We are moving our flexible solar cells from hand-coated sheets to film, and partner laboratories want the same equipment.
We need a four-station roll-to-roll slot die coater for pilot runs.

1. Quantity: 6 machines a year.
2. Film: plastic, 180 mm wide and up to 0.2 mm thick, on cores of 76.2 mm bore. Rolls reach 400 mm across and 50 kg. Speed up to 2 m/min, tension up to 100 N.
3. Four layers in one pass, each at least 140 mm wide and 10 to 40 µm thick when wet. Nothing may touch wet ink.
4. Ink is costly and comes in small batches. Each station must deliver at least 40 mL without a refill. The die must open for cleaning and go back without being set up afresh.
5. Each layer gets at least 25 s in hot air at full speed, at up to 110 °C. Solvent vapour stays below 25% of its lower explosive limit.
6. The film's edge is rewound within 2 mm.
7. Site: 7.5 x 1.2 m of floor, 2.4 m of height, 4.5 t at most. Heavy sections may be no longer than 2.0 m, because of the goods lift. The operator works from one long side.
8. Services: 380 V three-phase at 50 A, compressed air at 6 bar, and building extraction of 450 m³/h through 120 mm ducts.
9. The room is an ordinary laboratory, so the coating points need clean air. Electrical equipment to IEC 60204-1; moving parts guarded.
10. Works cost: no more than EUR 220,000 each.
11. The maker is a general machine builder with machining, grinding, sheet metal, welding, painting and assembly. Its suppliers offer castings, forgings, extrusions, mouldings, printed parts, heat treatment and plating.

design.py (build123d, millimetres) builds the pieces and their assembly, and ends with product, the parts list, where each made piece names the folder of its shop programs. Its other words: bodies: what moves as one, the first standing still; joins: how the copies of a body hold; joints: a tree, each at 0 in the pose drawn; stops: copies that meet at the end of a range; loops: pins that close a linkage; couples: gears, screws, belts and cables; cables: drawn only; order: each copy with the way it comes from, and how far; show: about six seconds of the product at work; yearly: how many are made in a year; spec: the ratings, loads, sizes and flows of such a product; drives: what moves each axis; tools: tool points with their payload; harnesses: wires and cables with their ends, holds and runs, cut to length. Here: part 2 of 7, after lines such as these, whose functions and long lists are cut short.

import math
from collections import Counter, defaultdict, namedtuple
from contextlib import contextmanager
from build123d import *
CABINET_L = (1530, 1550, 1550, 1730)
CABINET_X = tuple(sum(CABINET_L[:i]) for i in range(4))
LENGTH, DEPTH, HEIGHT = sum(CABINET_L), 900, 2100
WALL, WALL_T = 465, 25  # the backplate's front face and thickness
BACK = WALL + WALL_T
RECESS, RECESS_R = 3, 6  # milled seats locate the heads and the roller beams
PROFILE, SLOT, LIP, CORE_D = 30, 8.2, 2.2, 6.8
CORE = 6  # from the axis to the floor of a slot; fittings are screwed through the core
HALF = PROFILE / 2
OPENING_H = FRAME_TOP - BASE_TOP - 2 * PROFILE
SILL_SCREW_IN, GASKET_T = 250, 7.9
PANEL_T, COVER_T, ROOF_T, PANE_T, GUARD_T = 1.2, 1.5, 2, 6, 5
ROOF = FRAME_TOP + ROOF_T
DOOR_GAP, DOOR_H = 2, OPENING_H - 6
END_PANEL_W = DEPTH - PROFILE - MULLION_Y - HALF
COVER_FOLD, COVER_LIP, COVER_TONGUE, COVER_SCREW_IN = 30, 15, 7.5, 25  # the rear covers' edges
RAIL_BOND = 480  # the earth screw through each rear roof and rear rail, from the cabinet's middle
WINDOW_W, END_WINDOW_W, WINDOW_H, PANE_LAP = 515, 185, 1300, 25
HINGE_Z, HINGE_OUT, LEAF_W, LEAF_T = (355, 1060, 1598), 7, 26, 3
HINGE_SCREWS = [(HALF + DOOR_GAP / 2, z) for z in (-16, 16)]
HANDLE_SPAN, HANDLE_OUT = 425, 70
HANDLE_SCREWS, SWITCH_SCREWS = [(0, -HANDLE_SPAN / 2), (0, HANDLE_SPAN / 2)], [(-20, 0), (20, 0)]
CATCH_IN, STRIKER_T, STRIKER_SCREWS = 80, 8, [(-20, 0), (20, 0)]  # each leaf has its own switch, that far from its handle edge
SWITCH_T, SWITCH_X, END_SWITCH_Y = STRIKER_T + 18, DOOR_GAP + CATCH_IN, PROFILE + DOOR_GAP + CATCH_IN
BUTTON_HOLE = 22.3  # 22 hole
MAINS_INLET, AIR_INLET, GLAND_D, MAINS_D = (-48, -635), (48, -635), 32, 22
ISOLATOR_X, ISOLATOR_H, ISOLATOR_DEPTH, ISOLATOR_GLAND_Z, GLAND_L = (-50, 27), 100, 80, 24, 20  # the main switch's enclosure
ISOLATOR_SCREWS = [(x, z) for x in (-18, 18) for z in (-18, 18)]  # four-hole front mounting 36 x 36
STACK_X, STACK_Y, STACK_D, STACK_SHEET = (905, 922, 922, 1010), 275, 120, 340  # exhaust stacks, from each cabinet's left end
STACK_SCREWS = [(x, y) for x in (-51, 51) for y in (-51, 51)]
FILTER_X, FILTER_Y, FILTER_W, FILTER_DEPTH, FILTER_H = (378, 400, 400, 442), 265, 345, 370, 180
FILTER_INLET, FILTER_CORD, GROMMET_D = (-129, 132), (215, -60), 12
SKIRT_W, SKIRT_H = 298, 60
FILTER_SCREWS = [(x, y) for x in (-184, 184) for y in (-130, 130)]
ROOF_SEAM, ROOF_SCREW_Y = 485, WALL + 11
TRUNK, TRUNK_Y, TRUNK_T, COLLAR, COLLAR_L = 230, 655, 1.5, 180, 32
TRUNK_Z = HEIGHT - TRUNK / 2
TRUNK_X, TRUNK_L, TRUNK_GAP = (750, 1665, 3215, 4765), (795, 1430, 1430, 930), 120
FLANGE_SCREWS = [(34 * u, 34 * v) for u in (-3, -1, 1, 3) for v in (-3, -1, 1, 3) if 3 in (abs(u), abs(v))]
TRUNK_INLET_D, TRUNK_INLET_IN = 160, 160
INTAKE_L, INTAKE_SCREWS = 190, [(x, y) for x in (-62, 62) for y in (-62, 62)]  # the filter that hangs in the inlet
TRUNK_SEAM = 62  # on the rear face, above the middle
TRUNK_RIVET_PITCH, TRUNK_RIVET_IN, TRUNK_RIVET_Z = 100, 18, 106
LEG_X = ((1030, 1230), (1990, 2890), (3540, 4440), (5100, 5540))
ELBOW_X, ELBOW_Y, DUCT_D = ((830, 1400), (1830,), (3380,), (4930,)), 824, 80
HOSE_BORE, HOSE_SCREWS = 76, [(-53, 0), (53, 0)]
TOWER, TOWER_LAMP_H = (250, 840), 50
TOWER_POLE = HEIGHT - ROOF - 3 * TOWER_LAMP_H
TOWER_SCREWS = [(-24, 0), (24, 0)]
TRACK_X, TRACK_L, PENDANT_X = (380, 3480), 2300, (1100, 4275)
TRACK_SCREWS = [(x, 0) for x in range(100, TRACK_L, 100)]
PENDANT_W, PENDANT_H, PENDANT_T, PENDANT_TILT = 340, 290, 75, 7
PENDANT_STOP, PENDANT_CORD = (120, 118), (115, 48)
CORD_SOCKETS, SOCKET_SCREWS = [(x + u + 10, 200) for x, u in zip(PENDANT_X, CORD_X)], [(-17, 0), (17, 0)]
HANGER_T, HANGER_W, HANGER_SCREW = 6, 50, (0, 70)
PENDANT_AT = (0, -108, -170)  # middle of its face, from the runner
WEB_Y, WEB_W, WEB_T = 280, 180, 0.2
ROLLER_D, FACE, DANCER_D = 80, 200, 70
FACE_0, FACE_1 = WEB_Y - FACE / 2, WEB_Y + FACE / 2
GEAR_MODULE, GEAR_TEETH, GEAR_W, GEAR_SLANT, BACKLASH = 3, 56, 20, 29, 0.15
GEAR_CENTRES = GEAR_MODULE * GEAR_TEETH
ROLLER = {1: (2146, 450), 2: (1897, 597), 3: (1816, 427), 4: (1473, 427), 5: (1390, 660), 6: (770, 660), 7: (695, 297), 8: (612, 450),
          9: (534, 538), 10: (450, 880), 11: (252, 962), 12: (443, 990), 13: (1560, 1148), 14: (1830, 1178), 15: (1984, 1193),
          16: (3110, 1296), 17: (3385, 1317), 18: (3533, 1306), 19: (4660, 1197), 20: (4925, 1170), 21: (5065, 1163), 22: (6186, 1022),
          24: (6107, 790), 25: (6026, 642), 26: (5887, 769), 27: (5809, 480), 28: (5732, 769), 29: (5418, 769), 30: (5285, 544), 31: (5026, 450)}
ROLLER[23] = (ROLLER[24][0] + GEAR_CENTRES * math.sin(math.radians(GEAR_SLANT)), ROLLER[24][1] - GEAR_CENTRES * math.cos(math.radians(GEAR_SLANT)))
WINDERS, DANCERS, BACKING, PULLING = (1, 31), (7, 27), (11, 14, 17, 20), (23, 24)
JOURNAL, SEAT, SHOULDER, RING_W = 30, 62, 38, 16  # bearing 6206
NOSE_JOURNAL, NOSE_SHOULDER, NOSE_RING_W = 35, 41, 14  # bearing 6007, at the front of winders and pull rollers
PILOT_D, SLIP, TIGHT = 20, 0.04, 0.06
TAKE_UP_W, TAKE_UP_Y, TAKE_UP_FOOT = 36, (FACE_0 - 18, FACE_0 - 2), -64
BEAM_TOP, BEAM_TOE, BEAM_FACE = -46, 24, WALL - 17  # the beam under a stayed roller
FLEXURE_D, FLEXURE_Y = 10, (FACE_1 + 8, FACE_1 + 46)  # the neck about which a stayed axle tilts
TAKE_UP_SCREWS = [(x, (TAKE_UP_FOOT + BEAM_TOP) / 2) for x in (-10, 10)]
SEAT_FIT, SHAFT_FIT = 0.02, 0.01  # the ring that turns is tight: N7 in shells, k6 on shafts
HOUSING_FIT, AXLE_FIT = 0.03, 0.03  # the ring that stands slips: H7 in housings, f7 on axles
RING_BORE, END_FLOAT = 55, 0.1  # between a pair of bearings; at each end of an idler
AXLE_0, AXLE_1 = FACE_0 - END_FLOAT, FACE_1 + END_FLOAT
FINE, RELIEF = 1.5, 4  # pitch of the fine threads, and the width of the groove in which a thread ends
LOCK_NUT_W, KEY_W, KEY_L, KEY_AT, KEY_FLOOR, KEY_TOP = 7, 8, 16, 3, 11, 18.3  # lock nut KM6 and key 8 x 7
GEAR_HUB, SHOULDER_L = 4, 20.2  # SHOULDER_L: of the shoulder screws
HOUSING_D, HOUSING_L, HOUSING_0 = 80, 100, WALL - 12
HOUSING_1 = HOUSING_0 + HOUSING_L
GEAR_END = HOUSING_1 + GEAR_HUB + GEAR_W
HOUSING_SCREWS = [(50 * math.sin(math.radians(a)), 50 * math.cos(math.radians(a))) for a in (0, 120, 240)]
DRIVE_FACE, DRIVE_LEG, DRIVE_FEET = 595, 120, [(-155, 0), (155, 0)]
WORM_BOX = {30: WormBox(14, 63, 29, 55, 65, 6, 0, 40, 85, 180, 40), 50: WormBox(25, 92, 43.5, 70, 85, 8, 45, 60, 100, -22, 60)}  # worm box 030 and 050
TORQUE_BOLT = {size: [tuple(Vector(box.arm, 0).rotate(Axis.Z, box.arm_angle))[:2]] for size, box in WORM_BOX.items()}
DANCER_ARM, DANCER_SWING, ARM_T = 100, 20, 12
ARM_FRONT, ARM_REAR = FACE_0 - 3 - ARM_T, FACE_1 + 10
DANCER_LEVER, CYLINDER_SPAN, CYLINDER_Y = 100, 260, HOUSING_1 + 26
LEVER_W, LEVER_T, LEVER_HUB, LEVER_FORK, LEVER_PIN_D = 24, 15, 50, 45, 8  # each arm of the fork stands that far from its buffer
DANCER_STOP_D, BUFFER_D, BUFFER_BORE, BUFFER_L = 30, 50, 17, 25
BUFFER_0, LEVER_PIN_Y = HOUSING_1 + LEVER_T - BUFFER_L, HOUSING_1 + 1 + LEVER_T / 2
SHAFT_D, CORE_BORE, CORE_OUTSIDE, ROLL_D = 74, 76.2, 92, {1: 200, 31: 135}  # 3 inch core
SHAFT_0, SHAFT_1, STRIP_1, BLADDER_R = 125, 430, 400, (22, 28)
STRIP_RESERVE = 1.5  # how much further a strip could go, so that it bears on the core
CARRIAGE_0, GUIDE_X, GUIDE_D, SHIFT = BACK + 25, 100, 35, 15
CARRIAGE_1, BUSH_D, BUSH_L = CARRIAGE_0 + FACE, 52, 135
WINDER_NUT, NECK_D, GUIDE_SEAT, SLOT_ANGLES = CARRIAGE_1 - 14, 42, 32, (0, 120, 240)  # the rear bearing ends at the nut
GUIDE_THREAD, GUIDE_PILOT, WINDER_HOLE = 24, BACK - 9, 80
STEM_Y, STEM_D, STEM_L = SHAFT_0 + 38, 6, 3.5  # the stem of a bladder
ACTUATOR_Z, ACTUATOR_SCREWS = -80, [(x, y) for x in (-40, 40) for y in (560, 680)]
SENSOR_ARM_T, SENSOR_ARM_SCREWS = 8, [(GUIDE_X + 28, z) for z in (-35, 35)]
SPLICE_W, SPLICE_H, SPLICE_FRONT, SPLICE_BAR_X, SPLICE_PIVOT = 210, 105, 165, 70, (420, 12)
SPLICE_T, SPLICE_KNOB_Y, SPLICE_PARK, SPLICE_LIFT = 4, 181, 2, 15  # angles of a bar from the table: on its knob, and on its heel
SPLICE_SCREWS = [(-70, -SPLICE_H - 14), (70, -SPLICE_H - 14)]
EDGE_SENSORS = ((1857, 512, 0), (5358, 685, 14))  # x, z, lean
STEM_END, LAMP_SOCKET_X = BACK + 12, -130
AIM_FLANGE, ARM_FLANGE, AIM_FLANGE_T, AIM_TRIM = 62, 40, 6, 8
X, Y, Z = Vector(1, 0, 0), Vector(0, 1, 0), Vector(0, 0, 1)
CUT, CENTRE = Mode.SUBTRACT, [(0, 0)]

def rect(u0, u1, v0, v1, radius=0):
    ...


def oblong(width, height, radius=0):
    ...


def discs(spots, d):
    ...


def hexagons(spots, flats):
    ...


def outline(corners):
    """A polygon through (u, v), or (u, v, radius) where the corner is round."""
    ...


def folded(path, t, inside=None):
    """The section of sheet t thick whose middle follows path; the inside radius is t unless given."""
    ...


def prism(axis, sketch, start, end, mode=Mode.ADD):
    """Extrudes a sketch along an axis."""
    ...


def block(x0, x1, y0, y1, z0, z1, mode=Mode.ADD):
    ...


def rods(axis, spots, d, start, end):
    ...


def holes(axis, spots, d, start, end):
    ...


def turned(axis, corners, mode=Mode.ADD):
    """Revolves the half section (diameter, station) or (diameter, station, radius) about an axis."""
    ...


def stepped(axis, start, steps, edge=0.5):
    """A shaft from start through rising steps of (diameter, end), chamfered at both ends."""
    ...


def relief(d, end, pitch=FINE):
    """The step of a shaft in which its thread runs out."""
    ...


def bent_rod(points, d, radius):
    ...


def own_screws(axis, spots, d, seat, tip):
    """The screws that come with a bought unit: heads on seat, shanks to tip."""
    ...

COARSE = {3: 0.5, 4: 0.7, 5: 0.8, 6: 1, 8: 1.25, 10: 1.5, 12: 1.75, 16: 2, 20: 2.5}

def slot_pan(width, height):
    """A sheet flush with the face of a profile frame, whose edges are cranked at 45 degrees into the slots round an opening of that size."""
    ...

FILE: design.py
def pane_screws(window):
    sides = [(s * (window / 2 + 14), z) for s in (-1, 1) for z in (-530, 0, 530)]
    return sides + [(s * min(150, window / 2 - 18), t * (WINDOW_H / 2 + 14)) for s in (-1, 1) for t in (-1, 1)]


def make_door_panel(width, window):
    with BuildPart() as panel:
        slot_pan(width - 2 * PROFILE, DOOR_H - 2 * PROFILE)
        prism(Y, oblong(window, WINDOW_H, 12), 0, 5, CUT)
        holes(Y, pane_screws(window), 6.6, 0, 5)  # with room for the pane to grow when warm
    return panel.part


def make_gasket(width, height):
    seat = HALF - SLOT / 2 + PANEL_T
    with BuildPart() as gasket:
        prism(Y, oblong(width + 17.8, height + 17.8) - oblong(width - 1, height - 1), seat, seat + GASKET_T)
    return gasket.part


def make_pane(window):
    with BuildPart() as pane:
        prism(Y, oblong(window + 2 * PANE_LAP, WINDOW_H + 2 * PANE_LAP, 20), 0, PANE_T)
        holes(Y, pane_screws(window), 5, 0, PANE_T)
    return pane.part


def make_hinge_leaf(side):
    """With its two countersunk screws."""
    pin, screws = [(0, -HINGE_OUT)], [(side * x, z) for x, z in HINGE_SCREWS]
    with BuildPart() as leaf:
        prism(Y, rect(side * 6.5, side * LEAF_W, -28, 28, 3), -LEAF_T, 0)
        for low, high in ([(-13.9, 13.9)] if side > 0 else [(-28, -14), (14, 28)]):
            rods(Z, pin, 12, low, high)
            block(0, side * 9, -LEAF_T, -0.5, low, high)
        if side > 0:
            holes(Z, pin, 6.1, -14, 14)
        else:
            rods(Z, pin, 6, -14, 14)
        rods(Y, screws, 6, 0, HALF + CORE)
        holes(Y, screws, 13, -LEAF_T, 0.6 - LEAF_T)
        prism(Y, hexagons(screws, 4), -LEAF_T, -0.5, CUT)
    return leaf.part


def make_door_handle():
    end = HANDLE_SPAN / 2
    with BuildPart() as handle:
        bent_rod([(0, 0, -end), (0, -HANDLE_OUT, -end), (0, -HANDLE_OUT, end), (0, 0, end)], 22, 18)
        rods(Z, [(0, -HANDLE_OUT)], 28, 20 - end, end - 20)
        rods(Y, HANDLE_SCREWS, 6, 0, HALF + CORE)
    return handle.part


def switch_screws(heads):
    return [(x + u, v) for x in heads for u, v in SWITCH_SCREWS]


def make_door_switch(*heads):
    """A head for each leaf; those of a pair of doors share a housing."""
    with BuildPart() as switch:
        prism(Y, rect(heads[0] - 45, heads[-1] + 45, -HALF, 10, 3), 0, SWITCH_T)
        for x in heads:
            prism(Y, rect(x - 45, x + 45, -50, 0, 3), STRIKER_T, SWITCH_T)
        own_screws(Y, switch_screws(heads), 5, SWITCH_T, -HALF - CORE)
    return switch.part


def make_door_striker():
    """The switch reads its code, and holds its steel face with 50 N; the screws are countersunk."""
    with BuildPart() as striker:
        prism(Y, oblong(60, 24, 3), 0, STRIKER_T)
        rods(Y, STRIKER_SCREWS, 5, -HALF - CORE, 0)
        prism(Y, hexagons(STRIKER_SCREWS, 3), STRIKER_T - 2, STRIKER_T, CUT)
    return striker.part


def make_end_panel(devices, glands=(), main_switch=None):
    with BuildPart() as panel:
        slot_pan(END_PANEL_W, OPENING_H)
        holes(Y, devices, BUTTON_HOLE, 0, 5)
        if glands:
            holes(Y, glands, GLAND_D + 0.3, 0, 5)
        if main_switch:
            holes(Y, [(main_switch[0] + x, main_switch[1] + z) for x, z in ISOLATOR_SCREWS], 4.5, 0, 5)
    return panel.part


def make_push_button():
    with BuildPart() as button:
        stepped(Y, -22, [(22, -16), (30, 0), (22, 20)])
        prism(Y, oblong(44, 52, 12), -3, 0)
        prism(Y, oblong(44, 52, 12) - oblong(40, 48, 10), -30, -3)
    return button.part


def make_main_switch():
    """Four screws through the panel hold the body, and take the switching torque."""
    with BuildPart() as switch:
        stepped(Y, -16, [(42, -6), (20, 20)])
        prism(Y, oblong(54, 54, 4), -6, 0)
        prism(Y, oblong(10, 46, 3), -34, -16)
        own_screws(Y, ISOLATOR_SCREWS, 4, -6, 12)
    return switch.part


def mains_glands(axis, spots, face, way=1):
    """Glands M32 that stand on the face at that station."""
    prism(axis, hexagons(spots, GLAND_D + 4), face, face + way * 6)
    rods(axis, spots, GLAND_D, face, face + way * GLAND_L)


def make_main_switch_body():
    """In an insulating enclosure, which both cables enter in their sheaths."""
    (left, right), top = ISOLATOR_X, ISOLATOR_H / 2
    with BuildPart() as body:
        prism(Y, rect(left, right, -top, top, 6), 0, ISOLATOR_DEPTH)
        prism(Y, rect(left, right, -top, top) - rect(left + 1, right - 1, 1 - top, top - 1, 5), 40, 41, CUT)  # seam of the cover
        mains_glands(Y, [(0, s * ISOLATOR_GLAND_Z) for s in (-1, 1)], ISOLATOR_DEPTH)
        holes(Y, CENTRE, 20.5, 0, 22)
        holes(Y, ISOLATOR_SCREWS, 4, 0, 14)
    return body.part


def make_stop_button():
    with BuildPart() as button:
        turned(Y, [(0, -38), (34, -38, 6), (34, -26), (28, -22), (28, -4), (22, -4), (22, 20), (0, 20)])
    return button.part


def make_stop_shroud(height):
    with BuildPart() as shroud:
        turned(Y, [(BUTTON_HOLE, -4), (46, -4), (48, -height), (54, -height), (58, 0), (BUTTON_HOLE, 0)])
        if height > 20:  # gaps for the fingers that release the button
            prism(Z, rect(-13, 13, -2 * height, -14, 5), -30, 30, CUT)
    return shroud.part


def make_contact_block(width, height):
    with BuildPart() as contacts:
        prism(Y, oblong(width, height, 3), 0, height)
        holes(Y, CENTRE, 22, 0, 22)
    return contacts.part


def make_bulkhead(d, bore):
    with BuildPart() as fitting:
        stepped(Y, -22, [(bore + 8, -5), (d, 20)])
        prism(Y, hexagons(CENTRE, d + 6), -6, 0)
        holes(Y, CENTRE, bore, -22, 20)
    return fitting.part


def make_bulkhead_nut(d):
    with BuildPart() as nut:
        prism(Y, hexagons(CENTRE, d + 6), 0, 5)
        holes(Y, CENTRE, d, 0, 5)
    return nut.part


def cover_screws(width):
    return [(s * (width / 2 - COVER_SCREW_IN), OPENING_H / 2 + HALF) for s in (-1, 1)]


def make_rear_cover(width):
    """Both long edges are folded to channels, which 300 N bows by 2. The stepped lower edge stands in the sill's slot; a screw holds the top of each channel."""
    t, top, bare = COVER_T, OPENING_H / 2, width / 2 - COVER_LIP - 5
    face, tongue, sill, side = -t / 2, HALF - SLOT / 2 + t / 2 + 0.5, t / 2 - top, (width - t) / 2
    channel = [(side + t / 2 - COVER_LIP, COVER_FOLD - 1.5 * t), (side, COVER_FOLD - 1.5 * t), (side, face)]
    with BuildPart() as cover:
        prism(Z, folded(channel + [(-u, v) for u, v in channel[::-1]], t), sill + 3 * t, top - COVER_TONGUE - 4)
        prism(X, folded([(face, 0), (face, sill), (tongue, sill), (tongue, -top - COVER_TONGUE)], t), -bare, bare)
        prism(Y, rect(3 * t - width / 2, width / 2 - 3 * t, 0, top + PROFILE - 2, 3), -t, 0)
        screw = width / 2 + DOOR_GAP + PROFILE - SILL_SCREW_IN
        for x in (-screw, screw):  # notches over the heads of the sill's screws
            block(x - 10, x + 10, tongue - 2, tongue + 2, -top - COVER_TONGUE, sill - 5, CUT)
        with BuildSketch(Plane.XZ):
            with Locations((0, -560), (0, 560)), GridLocations(110, 18, 3, 5):
                Rectangle(90, 6)
        extrude(amount=t, mode=CUT)
        holes(Y, cover_screws(width), 6, -t, 0)
    return cover.part


# ---------------------------------------------------------------- roof
def roof_spans(i):
    """Where the filter sheet, the stack sheet and the plain sheet of a cabinet begin and end."""
    seams = (0, STACK_X[i] - STACK_SHEET // 2, STACK_X[i] + STACK_SHEET // 2, CABINET_L[i])
    return list(zip(seams, seams[1:]))


def front_roof(width):
    block(0.5, width - 0.5, 1, ROOF_SEAM - 0.5, 0, ROOF_T)
    holes(Z, [(width / 2, HALF), (width / 2, ROOF_SCREW_Y)], 5.5, 0, ROOF_T)


def make_filter_roof(i):
    x, opening = FILTER_X[i], SKIRT_W / 2 + 1
    with BuildPart() as roof:
        front_roof(roof_spans(i)[0][1])
        prism(Z, rect(x - opening, x + opening, FILTER_Y - opening, FILTER_Y + opening, 5), 0, ROOF_T, CUT)
        holes(Z, [(x + u, FILTER_Y + v) for u, v in FILTER_SCREWS], 4, 0, ROOF_T)
        holes(Z, [(x + FILTER_CORD[0], FILTER_Y + FILTER_CORD[1])], GROMMET_D, 0, ROOF_T)
    return roof.part


def make_stack_roof():
    with BuildPart() as roof:
        front_roof(STACK_SHEET)
        holes(Z, [(STACK_SHEET / 2, STACK_Y)], STACK_D + 0.4, 0, ROOF_T)
        holes(Z, [(STACK_SHEET / 2 + u, STACK_Y + v) for u, v in STACK_SCREWS], 4, 0, ROOF_T)
    return roof.part


def make_plain_roof(i):
    start, end = (CABINET_X[i] + x for x in roof_spans(i)[2])
    with BuildPart() as roof:
        front_roof(end - start)
        for x, y in CORD_SOCKETS:
            if start < x < end:
                holes(Z, [(x - start, y)], 20.5, 0, ROOF_T)
                holes(Z, [(x - start + u, y + v) for u, v in SOCKET_SCREWS], 4, 0, ROOF_T)
    return roof.part


def make_cord_socket():
    with BuildPart() as socket:
        stepped(Z, -12, [(20, 0), (44, 3), (23, 8)])
        own_screws(Z, SOCKET_SCREWS, 4, 3, -6)
    return socket.part


def make_grommet():
    with BuildPart() as grommet:
        stepped(Z, -ROOF_T - 2, [(GROMMET_D + 3, -ROOF_T), (GROMMET_D, 0), (GROMMET_D + 5, 2)], 1)
        holes(Z, CENTRE, 6.2, -10, 10)
    return grommet.part


def make_rear_roof(i):
    left, length = CABINET_X[i], CABINET_L[i]
    with BuildPart() as roof:
        block(0.5, length - 0.5, ROOF_SEAM + 0.5, DEPTH - 1, 0, ROOF_T)
        holes(Z, [(HALF, ELBOW_Y), (length - HALF, ELBOW_Y), (length / 2 + RAIL_BOND, DEPTH - HALF)], 5.5, 0, ROOF_T)
        holes(Z, [(x - left, ELBOW_Y) for x in ELBOW_X[i]], DUCT_D, 0, ROOF_T)
        holes(Z, [(x - left + u, ELBOW_Y + v) for x in ELBOW_X[i] for u, v in HOSE_SCREWS], 4, 0, ROOF_T)
        holes(Z, [(x - left, TRUNK_Y) for x in LEG_X[i]], 5, 0, ROOF_T)
        if i == 0:
            holes(Z, [TOWER], 30, 0, ROOF_T)
            holes(Z, [(TOWER[0] + u, TOWER[1] + v) for u, v in TOWER_SCREWS], 4, 0, ROOF_T)
    return roof.part


def filter_pleats(low, high):
    pitch, count = 14, 20
    for face, tip, shift in ((high, low + 4, -pitch / 4), (low, high - 4, pitch / 4)):
        wedge = outline([(shift + 1 - pitch / 2, face), (shift - 1 + pitch / 2, face), (shift, tip)])
        with BuildSketch(mode=Mode.PRIVATE) as pleats:
            with GridLocations(pitch, 0, count, 1):
                add(wedge)
        prism(Y, pleats.sketch, 4 - SKIRT_W / 2, SKIRT_W / 2 - 4, CUT)


def plug_fan(lid):
    """Its motor hangs from the spokes of the inlet guard."""
    low, high, eye = lid - 78, lid - 26, 190
    for d in range(eye, 60, -40):
        prism(Z, discs(CENTRE, d) - discs(CENTRE, d - 30) - oblong(2 * eye, 6) - oblong(6, 2 * eye), lid, FILTER_H, CUT)
    stepped(Z, low - 2, [(250, low), (92, high), (36, lid + 1)])
    with BuildSketch(mode=Mode.PRIVATE) as blades:
        with PolarLocations(108, 7):
            Rectangle(2, 56, rotation=20)
    prism(Z, blades.sketch, low, high)
    turned(Z, [(eye, high), (250, high), (250, high + 2), (eye + 4, high + 2), (eye + 4, lid - 3), (eye, lid - 3)])


def make_fan_filter_unit():
    """A plug fan blows through a pleated filter; the skirt leads the clean air down onto the die."""
    side, seam, lid = FILTER_W / 2, 72, FILTER_H - 2
    with BuildPart() as unit:
        prism(Z, oblong(FILTER_W, FILTER_DEPTH, 2), 0, FILTER_H)
        prism(Z, oblong(FILTER_W + 2, FILTER_DEPTH + 2) - oblong(FILTER_W - 4, FILTER_DEPTH - 4), seam - 1.5, seam + 1.5, CUT)
        prism(Z, oblong(SKIRT_W, SKIRT_W, 5), -SKIRT_H, 0)
        prism(Z, oblong(SKIRT_W - 3, SKIRT_W - 3, 3.5), -SKIRT_H, 10, CUT)
        prism(Z, oblong(FILTER_W - 6, FILTER_DEPTH - 6), seam + 4, lid, CUT)
        filter_pleats(10, seam + 4)
        plug_fan(lid)
        for x, y in FILTER_SCREWS:
            block(x - 12, x + 12, y - 20, y + 20, 0, 2)
        own_screws(Z, FILTER_SCREWS, 4, 2, -6)
        rods(Z, [(70, -150)], 16, FILTER_H, FILTER_H + 20)  # speed knob
        for s in (-1, 1):  # toggle catches of the filter frame, and the case's screws
            for y in (-150, 150):
                prism(X, rect(y - 11, y + 11, seam - 52, seam - 4, 8), s * side, s * (side + 8))
            rods(X, [(y, z) for y in (-175, 175) for z in (seam - 10, seam + 10, FILTER_H - 10)], 6, s * side, s * (side + 1.5))
        y, z = FILTER_INLET  # C14
        block(side - 20, side + 2, y - 26, y + 26, z - 15, z + 15)
        block(side - 14, side + 2, y - 12, y + 12, z - 8, z + 8, CUT)
    return unit.part


def make_filter_plug():
    with BuildPart() as plug:
        prism(X, oblong(32, 22, 4), 0, 30)
        prism(X, oblong(24, 16), -15, 0)
        stepped(X, 30, [(16, 42), (11, 55)])
    return plug.part


def make_damper_body():
    radius = STACK_D / 2
    with BuildPart() as body:
        stepped(Z, 0, [(165, 3), (STACK_D, 140)], 0.2)
        prism(Y, rect(-25, 25, 45, 100, 6), -radius - 8, 10 - radius)  # friction quadrant
        holes(Z, CENTRE, STACK_D - 4, 0, 140)
        holes(Y, [(0, 70)], 8.1, -radius - 8, radius)
        rods(Y, [(-9, 90), (20, 61)], 6, -radius - 13, -radius - 8)
        own_screws(Z, STACK_SCREWS, 4, 3, -6)
    return body.part


def make_damper_blade():
    radius = STACK_D / 2
    with BuildPart() as blade:
        rods(X, [(0, 70)], STACK_D - 7, -0.75, 0.75)
        rods(Y, [(0, 70)], 8, -radius - 12, radius)
        prism(Y, rect(-6, 6, 62, 115, 4), -radius - 12, -radius - 8)
        rods(Y, [(0, 108)], 10, -radius - 28, -radius - 12)
    return blade.part


def make_trunk(i):
    """Front, floor and rear of a length of the fresh-air trunk."""
    side, top = (TRUNK - TRUNK_T) / 2, TRUNK / 2 - TRUNK_T
    row = TRUNK_L[i] - 2 * TRUNK_RIVET_IN
    gaps = round(row / TRUNK_RIVET_PITCH)
    rivets = [(TRUNK_RIVET_IN + n * row / gaps, s * TRUNK_RIVET_Z) for n in range(gaps + 1) for s in (-1, 1)]
    with BuildPart() as trunk:
        prism(X, folded([(-side, top), (-side, -side), (side, -side), (side, TRUNK_SEAM)], TRUNK_T), TRUNK_T, TRUNK_L[i] - TRUNK_T)
        chamfer(trunk.edges().filter_by(Axis.Y).group_by(Axis.Z)[-1], 1)
        holes(Y, [(x - TRUNK_X[i], 0) for x in ELBOW_X[i]], DUCT_D - 4, 0, TRUNK)
        holes(Y, [(x - TRUNK_X[i] + s * 50, 0) for x in ELBOW_X[i] for s in (-1, 1)], 3, 0, TRUNK)
        holes(Y, rivets, 3.2, -TRUNK / 2, 0.2 - TRUNK / 2)
        with Locations([(x, 0.2 - TRUNK / 2, z) for x, z in rivets]):
            Cone(1.6, 0.1, 0.9, rotation=(-90, 0, 0), align=None, mode=CUT)
    return trunk.part


def make_trunk_lid(i):
    """The top and both ends; all but the last end are open, and tapped for a flange."""
    t, length, low = TRUNK_T, TRUNK_L[i], -TRUNK / 2
    top = (TRUNK - t) / 2
    with BuildPart() as lid:
        prism(Y, folded([(t / 2, low), (t / 2, top), (length - t / 2, top), (length - t / 2, low)], t), low, -low - 2 * t)
        fillet(lid.edges().filter_by(Axis.X).group_by(Axis.Z)[0].sort_by(Axis.Y)[0], 2 * t)
        prism(X, folded([(0, top), (top, top), (top, TRUNK_SEAM)], t), 2 * t, length - 2 * t)
        reach = length / 2 if i == 3 else length
        prism(X, oblong(COLLAR - 6, COLLAR - 6, 3), 0, reach, CUT)
        holes(X, FLANGE_SCREWS, 3, 0, reach)
        if i == 3:
            holes(Z, [(length - TRUNK_INLET_IN, 0)], TRUNK_INLET_D, 0, TRUNK)
            holes(Z, [(length - TRUNK_INLET_IN + x, y) for x, y in INTAKE_SCREWS], 3, 0, TRUNK)
    return lid.part


def make_intake_filter():
    """Hangs in the trunk by its gasketed rim, and lifts out from the roof."""
    outside, bore = TRUNK_INLET_D - 4, 110
    with BuildPart() as cartridge:
        stepped(Z, -INTAKE_L, [(outside, 0), (TRUNK_INLET_D + 26, 2)])
        holes(Z, CENTRE, bore, 5 - INTAKE_L, 2)
        holes(Z, CENTRE, outside - 4, -15, 2)
        with BuildSketch(mode=Mode.PRIVATE) as pleats:
            with PolarLocations((outside + bore) / 4, 36):
                Rectangle(outside - bore, 3)
        prism(Z, pleats.sketch, 5 - INTAKE_L, -20, CUT)
        own_screws(Z, INTAKE_SCREWS, 3, 2, -5)
    return cartridge.part


def trunk_flange(face, side):
    """Lies on a trunk's end at face, on that side of it."""
    prism(X, oblong(TRUNK - 6, TRUNK - 6, 3), face, face + 2 * side)
    own_screws(X, FLANGE_SCREWS, 3, face + 2 * side, face - 5 * side)


def make_trunk_cover():
    with BuildPart() as cover:
        trunk_flange(0, -1)
        prism(X, oblong(150, 150, 3), -4, -2)
    return cover.part


def make_trunk_collars():
    """Two flanged collars with the bars that clamp the sleeve; a guide sheet lies under it."""
    end, bolts = TRUNK_GAP / 2, (-66, -22, 22, 66)
    with BuildPart() as collars:
        prism(X, oblong(COLLAR, COLLAR, 6), -end, end)
        for side in (-1, 1):
            bar = side * (end - COLLAR_L)
            trunk_flange(side * end, -side)
            prism(X, oblong(COLLAR + 8, COLLAR + 8, 6), bar, bar + side * 16)
            rods(Y, [(bar + side * 8, v) for v in bolts], 8, -COLLAR / 2 - 8, COLLAR / 2 + 8)
            rods(Z, [(bar + side * 8, v) for v in bolts], 8, -COLLAR / 2 - 8, COLLAR / 2 + 8)
        prism(X, oblong(COLLAR - 3, COLLAR - 3, 4.5), -end, end, CUT)
    return collars.part


def make_trunk_sleeve():
    end = TRUNK_GAP / 2 - COLLAR_L
    with BuildPart() as sleeve:
        prism(X, oblong(COLLAR + 12, COLLAR + 12, 12), -end, end)
        fillet(sleeve.faces().filter_by(Axis.X).edges(), 4)
        prism(X, oblong(COLLAR, COLLAR, 6), -end, end, CUT)
    return sleeve.part


def make_trunk_leg():
    t, side, top = 3, 95, HEIGHT - TRUNK - ROOF
    with BuildPart() as leg:
        prism(X, folded([(-side, top), (-side, t / 2), (side, t / 2), (side, top)], t), -50, 50)
        holes(Z, CENTRE, 5.5, 0, t)
    return leg.part


def make_trunk_elbow():
    out, roof = ELBOW_Y - TRUNK_Y - TRUNK / 2, ROOF - TRUNK_Z
    with BuildPart() as elbow:
        with BuildLine():
            FilletPolyline((0, 0, 0), (0, out, 0), (0, out, roof), radius=out - 6)
        with BuildSketch(Plane.XZ):
            Circle(DUCT_D / 2)
            Circle(DUCT_D / 2 - 2, mode=CUT)
        sweep()
        prism(Y, discs(CENTRE, 114) - discs(CENTRE, DUCT_D - 2), 0, 2)
        prism(Z, discs([(0, out)], 130) - discs([(0, out)], DUCT_D - 2), roof, roof + 4)
        own_screws(Y, [(-50, 0), (50, 0)], 3, 2, -5)
    return elbow.part


def make_signal_tower():
    low, middle, top = (TOWER_POLE + k * TOWER_LAMP_H for k in (1, 2, 3))
    with BuildPart() as tower:
        stepped(Z, 0, [(62, 4), (34, 60), (20, TOWER_POLE - 45), (54, TOWER_POLE)])
        stepped(Z, TOWER_POLE, [(54, low - 3), (50, low), (54, middle - 3), (50, middle), (54, top)], 3)
        own_screws(Z, TOWER_SCREWS, 4, 4, -6)
    return tower.part


# ---------------------------------------------------------------- pendants
def make_pendant_track():
    with BuildPart() as track:
        block(0, TRACK_L, -12, 0, -14, 14)
        block(5, TRACK_L - 5, -10, -3, -12, 12, CUT)
        block(5, TRACK_L - 5, -12, -10, -9, 9, CUT)
        own_screws(Y, TRACK_SCREWS, 5, -3, HALF + CORE)
    return track.part


def make_pendant_runner():
    with BuildPart() as runner:
        block(-45, 45, -9.9, -6, -11.9, 11.9)
        block(-45, 45, -12.1, -9.9, -8.5, 8.5)
        block(-45, 45, -24, -12.1, -14, 14)
        holes(Y, CENTRE, 8, -24, -12.5)
    return runner.part


def pendant_place():
    return Pos(PENDANT_AT) * Rot(PENDANT_TILT, 0, 0)


def make_pendant_hanger():
    t = HANGER_T
    top, bottom = ((pendant_place() * Pos(0, PENDANT_T + t / 2, z)).position for z in (105, 50))
    with BuildPart() as hanger:
        prism(X, folded([(-24 - t / 2, 14), (-24 - t / 2, -22), (top.Y, top.Z), (bottom.Y, bottom.Z)], t, 9), -HANGER_W / 2, HANGER_W / 2)
        holes(Y, CENTRE, 8.5, -24 - t, -24)
        with Locations(pendant_place() * Pos(0, PENDANT_T, HANGER_SCREW[1]) * Rot(90, 0, 0)):
            Cylinder(8.5 / 2, 4 * t, mode=CUT)
    return hanger.part


def make_pendant_case():
    side, top = PENDANT_W / 2, PENDANT_H / 2
    half = [(side, -top, 28), (side, top, 28), (85, top, 20), (60, top - 20, 20)]
    with BuildPart() as case:
        prism(Y, outline(half + [(-u, v, r) for u, v, r in half[::-1]]), 0, PENDANT_T)
        fillet(case.faces().sort_by(Axis.Y)[0].edges() + case.faces().sort_by(Axis.Y)[-1].edges(), 12)
        prism(Y, rect(-140, 140, -130, 88, 6) - rect(-138, 138, -128, 86, 4), 0, 2, CUT)  # seam of the bezel
        block(-113, 113, 0, 2, -86, 50, CUT)
        rods(Y, [(-105, 68)], 6, -1, 0)  # power lamp
        holes(Y, [PENDANT_STOP], 22, 0, 30)
        holes(Y, [HANGER_SCREW], 8, PENDANT_T - 12, PENDANT_T)
        rods(Z, [PENDANT_CORD], 22, -top - 25, 5 - top)  # cord sleeve
        strap = [(2, -112), (-28, -75, 60), (-28, 20, 60), (2, 57), (2, 45), (-23, 17, 50), (-23, -72, 50), (2, -100)]
        prism(Y, outline([(u - side, *rest) for u, *rest in strap]), 16, 58)
    return case.part


def make_touch_screen():
    with BuildPart() as screen:
        block(-113, 113, 0.5, 2, -86, 50)
    return screen.part


# ---------------------------------------------------------------- rollers
def bearing_seats(front, rear, seat):
    """Seats for two bearings 6206, which bear on the shoulders between them."""
    first, second = front + RING_W, rear - RING_W
    return [(0, front), (seat + 1, front), (seat, front + 0.5), (seat, first), (RING_BORE, first),
            (RING_BORE, second), (seat, second), (seat, rear - 0.5), (seat + 1, rear), (0, rear)]

def axle(steps):
    """Screwed into the backplate, M20 x 1.5, until its collar, the last of these steps, squares it."""
    collar = steps[-1][1]
    stepped(Y, AXLE_0, [(JOURNAL - AXLE_FIT, AXLE_1), *steps, relief(PILOT_D, collar + RELIEF), (PILOT_D, BACK)], 1)
    holes(Y, CENTRE, 10, AXLE_0, FACE_0 + 24)
    holes(Z, [(0, collar - 12)], 6, -25, 25)  # for a tommy bar


def make_idler_axle():
    with BuildPart() as idler:
        axle([(SHOULDER, WALL - 26), (48, WALL)])
    return idler.part


def make_stayed_axle():
    """Its neck gives 40 N/mm at the take-up block; the whole trim of 2 each way bends it to 230 N/mm2."""
    with BuildPart() as stayed:
        axle([(SHOULDER, FLEXURE_Y[0]), (FLEXURE_D, FLEXURE_Y[1]), (SHOULDER, BEAM_FACE)])
    return stayed.part


def make_shell(d):
    """Hard anodised."""
    with BuildPart() as shell:
        stepped(Y, FACE_0, [(d, FACE_1)], 1)
        turned(Y, bearing_seats(FACE_0, FACE_1, SEAT - SEAT_FIT), CUT)
    return shell.part


def spanner_holes(d, face):
    """Four, for a pin spanner, in a cap that is d across."""
    holes(Y, [(x * round(0.27 * d), z * round(0.27 * d)) for x in (-1, 1) for z in (-1, 1)], 4, face, face + 4)


def make_idler_cap():
    with BuildPart() as cap:
        stepped(Y, ARM_FRONT, [(ROLLER_D - 2, FACE_0 - 2), (SHOULDER, AXLE_0), relief(10, AXLE_0 + RELIEF), (10, FACE_0 + 18)], 1)
        spanner_holes(ROLLER_D, ARM_FRONT)
    return cap.part


def make_stirrup(heel):
    """A beam of 1400 N/mm (the slim one 230) that carries the take-up block. Its foot lies in a seat of the backplate, under the axle's collar."""
    nose, rear, toe = TAKE_UP_Y[1], WALL + RECESS, BEAM_TOE
    corners = [(nose, TAKE_UP_FOOT), (BEAM_FACE, heel), (rear, heel), (rear, toe), (BEAM_FACE, toe), (BEAM_FACE, BEAM_TOP, 12), (nose, BEAM_TOP)]
    with BuildPart() as stirrup:
        prism(X, outline(corners), -TAKE_UP_W / 2, TAKE_UP_W / 2)
        holes(Y, CENTRE, PILOT_D + 0.5, BEAM_FACE, rear)
        holes(Y, TAKE_UP_SCREWS, 5, nose, nose + 16)
    return stirrup.part


def make_take_up():
    """A screw through its slider holds the bearings on the axle; the knob trims the roller level."""
    (front, rear), side = TAKE_UP_Y, TAKE_UP_W / 2
    with BuildPart() as unit:
        prism(Y, rect(-side, side, TAKE_UP_FOOT, 21, 2), front, rear)
        prism(Y, oblong(26, 32, 2) - oblong(24, 24, 2), front, front + 6, CUT)
        own_screws(Y, [(x, z) for x in (-8, 8) for z in (-8, 8)], 3, front, rear)
        own_screws(Y, TAKE_UP_SCREWS, 5, front, rear + 12)
        prism(Y, hexagons(CENTRE, 6), front, front + 5, CUT)
        for d, low, high in ((6, 21, 27), (20, 27, 33)):
            rods(Z, [(0, (front + rear) / 2)], d, low, high)
        stepped(Y, rear - 1, [(SHOULDER - 3, AXLE_0), (10, FACE_0 + 18)])
    return unit.part


def make_bearing_housing():
    with BuildPart() as housing:
        stepped(Y, HOUSING_0, [(118, WALL), (HOUSING_D - SLIP, HOUSING_1)], 1)
        turned(Y, bearing_seats(HOUSING_0, HOUSING_1, SEAT + HOUSING_FIT), CUT)
        holes(Y, HOUSING_SCREWS, 9, HOUSING_0, WALL)
    return housing.part


def nut_seat(nut):
    """The steps of a journal whose bearing or gear is held by a lock nut at that station: KM 6 thread."""
    return [(JOURNAL + SHAFT_FIT, nut - RELIEF + 1), relief(JOURNAL, nut + 1), (JOURNAL, nut + 11)]


def spindle_seats(front, rear):
    """The steps of a shaft in a housing with those ends. The lock nut clamps the rear inner ring against the last, so no ball carries its force."""
    seat = front + RING_W - END_FLOAT
    return [(NOSE_SHOULDER, seat - NOSE_RING_W), (NOSE_JOURNAL + SHAFT_FIT, seat), (NOSE_JOURNAL - 1, seat + 3), (NOSE_JOURNAL - 0.1, rear - RING_W)]


def make_pull_roller(driven):
    with BuildPart() as roller:
        stepped(Y, ARM_FRONT + 4, [(ROLLER_D, FACE_1 + 11), *spindle_seats(HOUSING_0, HOUSING_1), *nut_seat(GEAR_END)] + [(25, DRIVE_FACE + 125)] * driven, 1)
        holes(Y, CENTRE, 10, ARM_FRONT, ARM_FRONT + 40)
        prism(Z, key_outline(HOUSING_1 + KEY_AT), KEY_FLOOR, JOURNAL, CUT)  # keyed shaft 30
    return roller.part


def key_outline(start):
    with BuildSketch(mode=Mode.PRIVATE) as sketch:
        with Locations((0, start + KEY_L / 2)):
            SlotOverall(KEY_L, KEY_W, rotation=90)
    return sketch.sketch


def make_key():
    with BuildPart() as key:
        prism(Z, key_outline(0), 0, 7)
    return key.part


def make_gear():
    pitch, pressure = GEAR_CENTRES / 2, math.radians(20)

    def flank(radius, tooth, side):
        roll = math.acos(pitch * math.cos(pressure) / radius)
        half = (math.pi * GEAR_MODULE / 2 - BACKLASH) / (2 * pitch) + math.tan(pressure) - pressure - math.tan(roll) + roll
        angle = 2 * math.pi * tooth / GEAR_TEETH + side * half
        return radius * math.cos(angle), radius * math.sin(angle)

    radii = [pitch + k * GEAR_MODULE for k in (-1.25, -0.7, 0, 0.5, 1)]
    with BuildPart() as gear:
        with BuildSketch(mode=Mode.PRIVATE) as teeth:
            with BuildLine():
                for tooth in range(GEAR_TEETH):
                    for side in (-1, 1):
                        Spline(*[flank(radius, tooth, side) for radius in radii])
                    Line(flank(radii[-1], tooth, -1), flank(radii[-1], tooth, 1))
                    Line(flank(radii[0], tooth, 1), flank(radii[0], tooth + 1, -1))
            make_face()
        prism(Y, teeth.sketch, GEAR_HUB, GEAR_HUB + GEAR_W)
        rods(Y, CENTRE, 40, 0, GEAR_HUB)
        holes(Y, CENTRE, JOURNAL, 0, GEAR_HUB + GEAR_W)
        block(-KEY_W / 2, KEY_W / 2, 0, GEAR_HUB + GEAR_W, 0, KEY_TOP, CUT)  # keyed hub 30
    return gear.part


def make_drive_bracket():
    t = 6
    foot, face = BACK + t / 2, DRIVE_FACE - t / 2
    half = [(DRIVE_FEET[0][0] - 20, foot), (-DRIVE_LEG, foot), (-DRIVE_LEG, face)]
    with BuildPart() as bracket:
        prism(Z, folded(half + [(-u, v) for u, v in half[::-1]], t, 8), -52, 52)
        holes(Y, CENTRE, 40, DRIVE_FACE - t, DRIVE_FACE)
        holes(Y, TORQUE_BOLT[50], 8, DRIVE_FACE - t, DRIVE_FACE)
        holes(Y, DRIVE_FEET, 11, BACK, BACK + t)
    return bracket.part


def make_gearmotor(size):
    """size is the worm's centre distance. The box rides on its shaft; the rubber bush of its torque arm is bolted to a face at y = 0."""
    box, middle, top = WORM_BOX[size], size + 10, 1.4 * size
    near, far, worm, motor = middle - box.face, middle + box.face, (-size, middle), box.motor
    housing = rect(-1.6 * size, box.foot, -box.foot, top, 0.3 * size)
    circle = [tuple(Vector(box.circle / 2, 0).rotate(Axis.Z, box.phase + a))[:2] for a in range(0, 360, 90)]
    arm = discs(CENTRE, box.circle + 15) + outline([(0, -size), (box.arm, -10), (box.arm, 10), (0, size)])
    with BuildPart() as case:
        prism(Y, housing, near, far)
        for y in range(round(near) + 6, round(far) - 8, 10):  # between the cooling ribs
            prism(Y, housing - offset(housing, -3, mode=Mode.PRIVATE), y, y + 6, CUT)
        rods(Y, CENTRE, box.spigot, middle - box.hub / 2, middle + box.hub / 2)
        rods(Z, [worm], 0.9 * size, -box.foot - 3, top + 6)  # the worm's bearing covers
        for radius, low, high in ((3, 6, 14), (motor / 4, 14, 2 * motor), (0.45 * motor, 2 * motor, 2.5 * motor)):  # flange, stator, encoder
            prism(Z, oblong(motor, motor, radius).moved(Pos(*worm)), top + low, top + high)
        prism(Y, arm.rotate(Axis.Z, box.arm_angle), near - 4, near)
        own_screws(Y, circle, box.screw, near - 4, near + 8)
        holes(Y, circle, box.screw, far - 10, far)
        rods(Y, TORQUE_BOLT[size], 26, 0, near + 4)
        own_screws(Y, TORQUE_BOLT[size], 8, near + 4, -14)
        holes(Y, CENTRE, 0.8 * size + 0.1, 0, 2 * middle)
    return case.part


def make_hollow_shaft(size):
    box, middle = WORM_BOX[size], size + 10
    with BuildPart() as shaft:
        stepped(Y, middle - box.hub / 2, [(0.8 * size, middle + box.hub / 2 + 1), (1.2 * size, 2 * middle + 2)])
        holes(Y, CENTRE, box.bore, 0, 2 * middle + 2)
    return shaft.part


# ---------------------------------------------------------------- dancers
def make_dancer_shaft():
    with BuildPart() as shaft:
        stepped(Y, ARM_FRONT + ARM_T, [(25, ARM_REAR), (JOURNAL + TIGHT, ARM_REAR + ARM_T), (55, ARM_REAR + 40), (SHOULDER, HOUSING_0),
                                       (JOURNAL + SHAFT_FIT, HOUSING_1 - 0.5), (25 - SLIP, HOUSING_1 + 22)])
        holes(Y, CENTRE, 10, ARM_FRONT, ARM_FRONT + 36)
        holes(Z, [(0, LEVER_PIN_Y)], LEVER_PIN_D, -JOURNAL, JOURNAL)
    return shaft.part


def make_dancer_arm(middle, ends, socket=False):
    """The socket takes the end of the axle, and holds the inner ring of the shell's bearing."""
    hub, tip = 31, 22
    lean = math.asin((hub - tip) / DANCER_ARM)
    upper = [(x + s * r * math.sin(lean), r * math.cos(lean)) for x, r, s in ((-DANCER_ARM, tip, -1), (0, hub, -1), (0, hub, 1), (DANCER_ARM, tip, 1))]
    with BuildPart() as arm:
        with BuildSketch(Plane.XZ):
            with BuildLine():
                for s in (-1, 1):
                    a, b, c, d = [(s * u, s * v) for u, v in upper]
                    Line(a, b)
                    ThreePointArc(b, (0, s * hub), c)
                    Line(c, d)
                    ThreePointArc(d, (s * (DANCER_ARM + tip), 0), (d[0], -d[1]))
            make_face()
        extrude(amount=ARM_T, dir=Y)
        if socket:
            prism(Y, discs([(DANCER_ARM, 0)], SHOULDER) - discs([(DANCER_ARM, 0)], JOURNAL + 0.2), ARM_T, AXLE_0 - ARM_FRONT)
        holes(Y, CENTRE, middle, 0, ARM_T)
        holes(Y, [(-DANCER_ARM, 0), (DANCER_ARM, 0)], ends, 0, ARM_T)
    return arm.part


def make_dancer_rod(*steps):
    with BuildPart() as rod:
        stepped(Y, ARM_FRONT + ARM_T, [*steps, relief(16, ARM_REAR + 3), (16, ARM_REAR + ARM_T)], 1)
        holes(Y, CENTRE, 10, ARM_FRONT, ARM_FRONT + 36)
    return rod.part


def make_arm_cap(d):
    with BuildPart() as cap:
        stepped(Y, -8, [(d, 0), relief(10, RELIEF), (10, 28)], 1)
        spanner_holes(d, -8)
    return cap.part


def make_dancer_lever():
    """A fork astride the buffer, with the cylinder on its long arm. A cross pin, good for 370 N m, joins it to the shaft; its boss holds the rear bearing's inner ring."""
    side, hub = LEVER_W / 2, LEVER_HUB / 2

    def on_arm(s, u, v):
        return tuple(Vector(s * u, v).rotate(Axis.Z, -s * LEVER_FORK))[:2]

    def half(s, length):
        root = hub / math.cos(math.radians(LEVER_FORK)) - side
        return [(s * hub, -hub, 12), (*on_arm(s, side, root), 10), (*on_arm(s, side, length), 8), (*on_arm(s, -side, length), 8), (*on_arm(s, -side, root), 10)]

    with BuildPart() as lever:
        prism(Y, outline(half(1, DANCER_LEVER - 5) + half(-1, DANCER_LEVER + 12)[::-1]), 0, LEVER_T)
        rods(Y, CENTRE, SHOULDER, -1, 0)
        holes(Y, CENTRE, 25, -1, LEVER_T)
        holes(Y, [on_arm(-1, 0, DANCER_LEVER)], 6, 0, LEVER_T)
        holes(Z, [(0, LEVER_T / 2)], LEVER_PIN_D, -LEVER_HUB, LEVER_HUB)
    return lever.part


def make_dancer_stop():
    with BuildPart() as stop:
        stepped(Y, BACK - 16, [(12, BACK - RELIEF), relief(12, BACK, COARSE[12]), (DANCER_STOP_D, BUFFER_0),
                               (BUFFER_BORE + 0.5, BUFFER_0 + BUFFER_L), (BUFFER_BORE + 3, BUFFER_0 + BUFFER_L + 3)], 1)
        holes(X, [(BACK + 40, 0)], 6, -DANCER_STOP_D, DANCER_STOP_D)  # for a tommy bar
    return stop.part


def make_dancer_buffer():
    """When the web breaks it gives about 8, and keeps the torque on the lever's hub under 200 N m."""
    with BuildPart() as buffer:
        prism(Y, discs(CENTRE, BUFFER_D) - discs(CENTRE, BUFFER_BORE), BUFFER_0, BUFFER_0 + BUFFER_L)
    return buffer.part


def make_cylinder_post():
    with BuildPart() as post:
        stepped(Y, BACK - 16, [(12, BACK - RELIEF), relief(12, BACK, COARSE[12]), (24, CYLINDER_Y - 10)], 1)
        holes(X, [(BACK + 40, 0)], 5, -15, 15)  # for a tommy bar
        holes(Y, CENTRE, 6, CYLINDER_Y - 26, CYLINDER_Y)
    return post.part


def make_cylinder_barrel():
    with BuildPart() as barrel:
        stepped(X, 14, [(30, 165), (22, 185)])
        prism(Y, rect(-11, 20, -11, 11, 8), -9.9, 9.9)
        holes(Y, CENTRE, 8, -10, 10)
        holes(X, CENTRE, 10.1, 25, 185)
    return barrel.part


def make_cylinder_rod():
    with BuildPart() as rod:
        rods(X, CENTRE, 10, 70, CYLINDER_SPAN - 10)
        prism(Y, rect(CYLINDER_SPAN - 24, CYLINDER_SPAN + 11, -11, 11, 8), -9.9, 9.9)
        holes(Y, [(CYLINDER_SPAN, 0)], 8, -10, 10)
    return rod.part


# ---------------------------------------------------------------- winders
def strip_section(play, low, reserve=0):
    """A T whose shoulders stay under the lips of its slot."""
    shoulder = SHAFT_D / 2 - 5 - reserve
    half = [(10 - play, low), (10 - play, shoulder), (6 - play, shoulder), (6 - play, CORE_BORE / 2 + 1)]
    return outline(half + [(-u, v) for u, v in half[::-1]])


def make_air_shaft():
    """Three tubes in T-slots swell and press the strips into the core."""
    with BuildPart() as shaft:
        stepped(Y, SHAFT_0, [(SHAFT_D, STRIP_1), (NECK_D + TIGHT, SHAFT_1), *spindle_seats(CARRIAGE_0, WINDER_NUT),
                             *nut_seat(WINDER_NUT), (25, CARRIAGE_1 + 125)])
        holes(Y, CENTRE, 12, SHAFT_0, SHAFT_0 + 24)
        holes(Y, CENTRE, 6, SHAFT_0, SHAFT_0 + 45)
        for angle in SLOT_ANGLES:
            prism(Y, strip_section(0, BLADDER_R[0]).rotate(Axis.Z, angle), SHAFT_0, STRIP_1, CUT)
            with Locations(Pos(0, STEM_Y, 0) * Rot(0, angle, 0)):
                Cylinder(1.5, BLADDER_R[0], align=(Align.CENTER, Align.CENTER, Align.MIN), mode=CUT)
                with Locations((0, 0, BLADDER_R[0] - STEM_L - 1)):
                    Cylinder(STEM_D / 2, STEM_L + 2, align=(Align.CENTER, Align.CENTER, Align.MIN), mode=CUT)
                    Cone(0, STEM_D / 2, 0.3 * STEM_D, align=(Align.CENTER, Align.CENTER, Align.MAX), mode=CUT)
    return shaft.part


def make_shaft_collar():
    """Closes the rear ends of the slots."""
    with BuildPart() as collar:
        stepped(Y, STRIP_1, [(SHAFT_D, SHAFT_1)], 1)
        holes(Y, CENTRE, NECK_D, STRIP_1, SHAFT_1)
    return collar.part


def make_grip_strip():
    with BuildPart() as strip:
        prism(Y, strip_section(0.2, BLADDER_R[1], STRIP_RESERVE) & discs(CENTRE, CORE_BORE), SHAFT_0 + 0.3, STRIP_1 - 0.3)
    return strip.part


def make_bladder():
    """Its moulded stem is bonded into the shaft's cross drilling."""
    with BuildPart() as bladder:
        prism(Y, rect(-10, 10, *BLADDER_R, 1), SHAFT_0, STRIP_1)
        block(-8.5, 8.5, SHAFT_0 + 15, STRIP_1 - 15, BLADDER_R[0] + 1.5, BLADDER_R[1] - 1.5, CUT)
        rods(Z, [(0, STEM_Y)], STEM_D - 0.1, BLADDER_R[0] - STEM_L, BLADDER_R[0])
        holes(Z, [(0, STEM_Y)], 3, 0, BLADDER_R[0] + 2)
    return bladder.part


def make_shaft_nose():
    with BuildPart() as nose:
        turned(Y, [(12.2, SHAFT_0), (SHAFT_D, SHAFT_0), (SHAFT_D, SHAFT_0 - 22, 4), (50, SHAFT_0 - 22), (50, SHAFT_0 - 18), (12.2, SHAFT_0 - 18)])
    return nose.part


def make_shaft_valve():
    with BuildPart() as valve:
        stepped(Y, SHAFT_0 - 23, [(49.5, SHAFT_0 - 18), (12, SHAFT_0 + 18)])
        holes(Y, CENTRE, 5, SHAFT_0 - 23, SHAFT_0 + 18)
    return valve.part


def make_roll(d):
    with BuildPart() as roll:
        rods(Y, CENTRE, CORE_OUTSIDE, FACE_0, FACE_1)
        rods(Y, CENTRE, d, WEB_Y - WEB_W / 2, WEB_Y + WEB_W / 2)
        holes(Y, CENTRE, CORE_BORE, FACE_0, FACE_1)
    return roll.part


def make_carriage():
    with BuildPart() as carriage:
        prism(Y, oblong(2 * GUIDE_X + 80, 100), CARRIAGE_0, CARRIAGE_1)
        holes(Y, CENTRE, 50, CARRIAGE_0, CARRIAGE_1)
        for start, end in ((CARRIAGE_0, CARRIAGE_0 + RING_W), (WINDER_NUT - RING_W, CARRIAGE_1)):
            holes(Y, CENTRE, SEAT + HOUSING_FIT, start, end)
        for d, end in ((BUSH_D - SEAT_FIT, CARRIAGE_0 + BUSH_L), (40, CARRIAGE_1)):
            holes(Y, [(-GUIDE_X, 0), (GUIDE_X, 0)], d, CARRIAGE_0, end)
        holes(Y, TORQUE_BOLT[50], 8, CARRIAGE_1 - 18, CARRIAGE_1)
        holes(Y, SENSOR_ARM_SCREWS, 8, CARRIAGE_1 - 22, CARRIAGE_1)
        holes(Z, ACTUATOR_SCREWS, 6, -50, -35)
    return carriage.part


def make_guide_bar():
    """Screwed into the backplate, M24 x 1.5: the pilot places it, and the collar squares it."""
    with BuildPart() as bar:
        stepped(Y, WALL, [(GUIDE_THREAD, GUIDE_PILOT - RELIEF), relief(GUIDE_THREAD, GUIDE_PILOT + 1), (GUIDE_SEAT - AXLE_FIT, BACK), (48, BACK + 8), (GUIDE_D, CARRIAGE_1 - 18)], 1)
        holes(Z, [(0, CARRIAGE_1 - 30)], 8, -GUIDE_D, GUIDE_D)  # for a tommy bar
    return bar.part


def rewind_sensor():
    """Where it lies from the rewinder's axis."""
    return tuple(sensor - winder for sensor, winder in zip(EDGE_SENSORS[1], ROLLER[WINDERS[1]]))


def make_sensor_arm():
    """The rewinder carries its edge sensor, and so follows the film's edge."""
    (x, z), left, right = rewind_sensor(), GUIDE_X + 14, GUIDE_X + 50
    with BuildPart() as arm:
        prism(Y, outline([(left, -50, 5), (right, -50, 5), (right, 15, 20), (x + 34, z, 10), (x, z + 34, 10), (left, 55, 20)]), CARRIAGE_1, CARRIAGE_1 + SENSOR_ARM_T)
        holes(Y, SENSOR_ARM_SCREWS, 9, CARRIAGE_1, CARRIAGE_1 + SENSOR_ARM_T)
        holes(Y, [(x, z)], 12.5, CARRIAGE_1, CARRIAGE_1 + SENSOR_ARM_T)
        screws = [Vector(x, z) + Vector(spot).rotate(Axis.Z, -EDGE_SENSORS[1][2]) for spot in flange_screws(ARM_FLANGE)]
        holes(Y, screws, 4, CARRIAGE_1, CARRIAGE_1 + SENSOR_ARM_T)
    return arm.part


def make_linear_bush():
    with BuildPart() as bush:
        rods(Y, CENTRE, BUSH_D, 0, BUSH_L)
        holes(Y, CENTRE, GUIDE_D + SLIP, 0, BUSH_L)
    return bush.part


def make_actuator_case():
    with BuildPart() as case:
        prism(Y, rect(-28, 28, ACTUATOR_Z - 28, -52, 5), CARRIAGE_0 + 20, CARRIAGE_1)
        block(-50, 50, CARRIAGE_0 + 30, CARRIAGE_1 - 20, -56, -50)
        holes(Y, [(0, ACTUATOR_Z)], 16.1, CARRIAGE_0, CARRIAGE_0 + 100 + SHIFT)
        holes(Y, [(0, ACTUATOR_Z)], 30.1, CARRIAGE_0 + 80 - SHIFT, CARRIAGE_0 + 100 + SHIFT)
        own_screws(Z, ACTUATOR_SCREWS, 6, -56, -39)
    return case.part


def make_actuator_rod():
    with BuildPart() as rod:
        for d, start, end in ((10, BACK - 15, BACK), (24, BACK, CARRIAGE_0 + 20 - SHIFT), (16, BACK, CARRIAGE_0 + 80), (30, CARRIAGE_0 + 80, CARRIAGE_0 + 100)):
            rods(Y, [(0, ACTUATOR_Z)], d, start, end)
    return rod.part


# ---------------------------------------------------------------- along the web
def make_splice_table():
    t = SPLICE_T
    front, rear = SPLICE_FRONT + t / 2, WALL - t / 2
    with BuildPart() as table:
        prism(X, folded([(front, -SPLICE_H), (front, -t / 2), (rear, -t / 2), (rear, -SPLICE_H - 34)], t), -SPLICE_W / 2, SPLICE_W / 2)
        block(-t / 2, t / 2, FACE_0 + 4, FACE_1 - 4, -t, 0, CUT)  # knife slot
        holes(Y, SPLICE_SCREWS, 9, WALL - t, WALL)
    return table.part


def make_splice_block():
    (y, z), end = SPLICE_PIVOT, SPLICE_BAR_X - SHOULDER_L / 2
    with BuildPart() as pivot:
        block(-end, end, y - 10, y + 10, 0, 20)
        for s in (-1, 1):
            holes(X, [SPLICE_PIVOT], 6, s * end, s * (end - 15))
    return pivot.part


def make_splice_bar():
    """Its knob jacks it off the running film; let down, it lies flat on the slack film and holds it by its weight."""
    y, z = SPLICE_PIVOT
    with BuildPart() as bar:
        prism(X, outline([(SPLICE_FRONT, WEB_T), (FACE_1, WEB_T), (FACE_1 + 6, 2, 10), (y + 9, 2), (y + 9, 22), (SPLICE_FRONT, 22, 5)]), -10, 10)
        holes(X, [SPLICE_PIVOT], 8, -10, 10)
        holes(Z, [(0, SPLICE_KNOB_Y)], 6, 0, 22)
    return bar.part


def make_splice_knob():
    with BuildPart() as knob:
        turned(Z, [(0, 0), (2, 0), (6, 2), (6, 35), (10, 35), (10, 44), (20, 46, 2), (20, 60, 5), (0, 60)])
    return knob.part


def flange_screws(flange):
    return [(0, s * (flange / 2 - 6)) for s in (-1, 1)]


def flanged_stem(start, d, face=WALL, end=STEM_END, flange=AIM_FLANGE):
    """Two screws hold the flange on that face; the tail passes through a clearance hole."""
    stepped(Y, start, [(d, face - AIM_FLANGE_T), (flange, face), (12, end)])
    with BuildSketch(mode=Mode.PRIVATE) as slots:
        for _, z in flange_screws(flange):
            with BuildLine(mode=Mode.PRIVATE) as arc:
                CenterArc((0, 0), abs(z), math.copysign(90, z) - AIM_TRIM, 2 * AIM_TRIM)
            SlotArc(arc.wire(), 4.5)
    prism(Y, slots.sketch, face - AIM_FLANGE_T, face, CUT)
    own_screws(Y, flange_screws(flange), 4, face - AIM_FLANGE_T, face + 8)
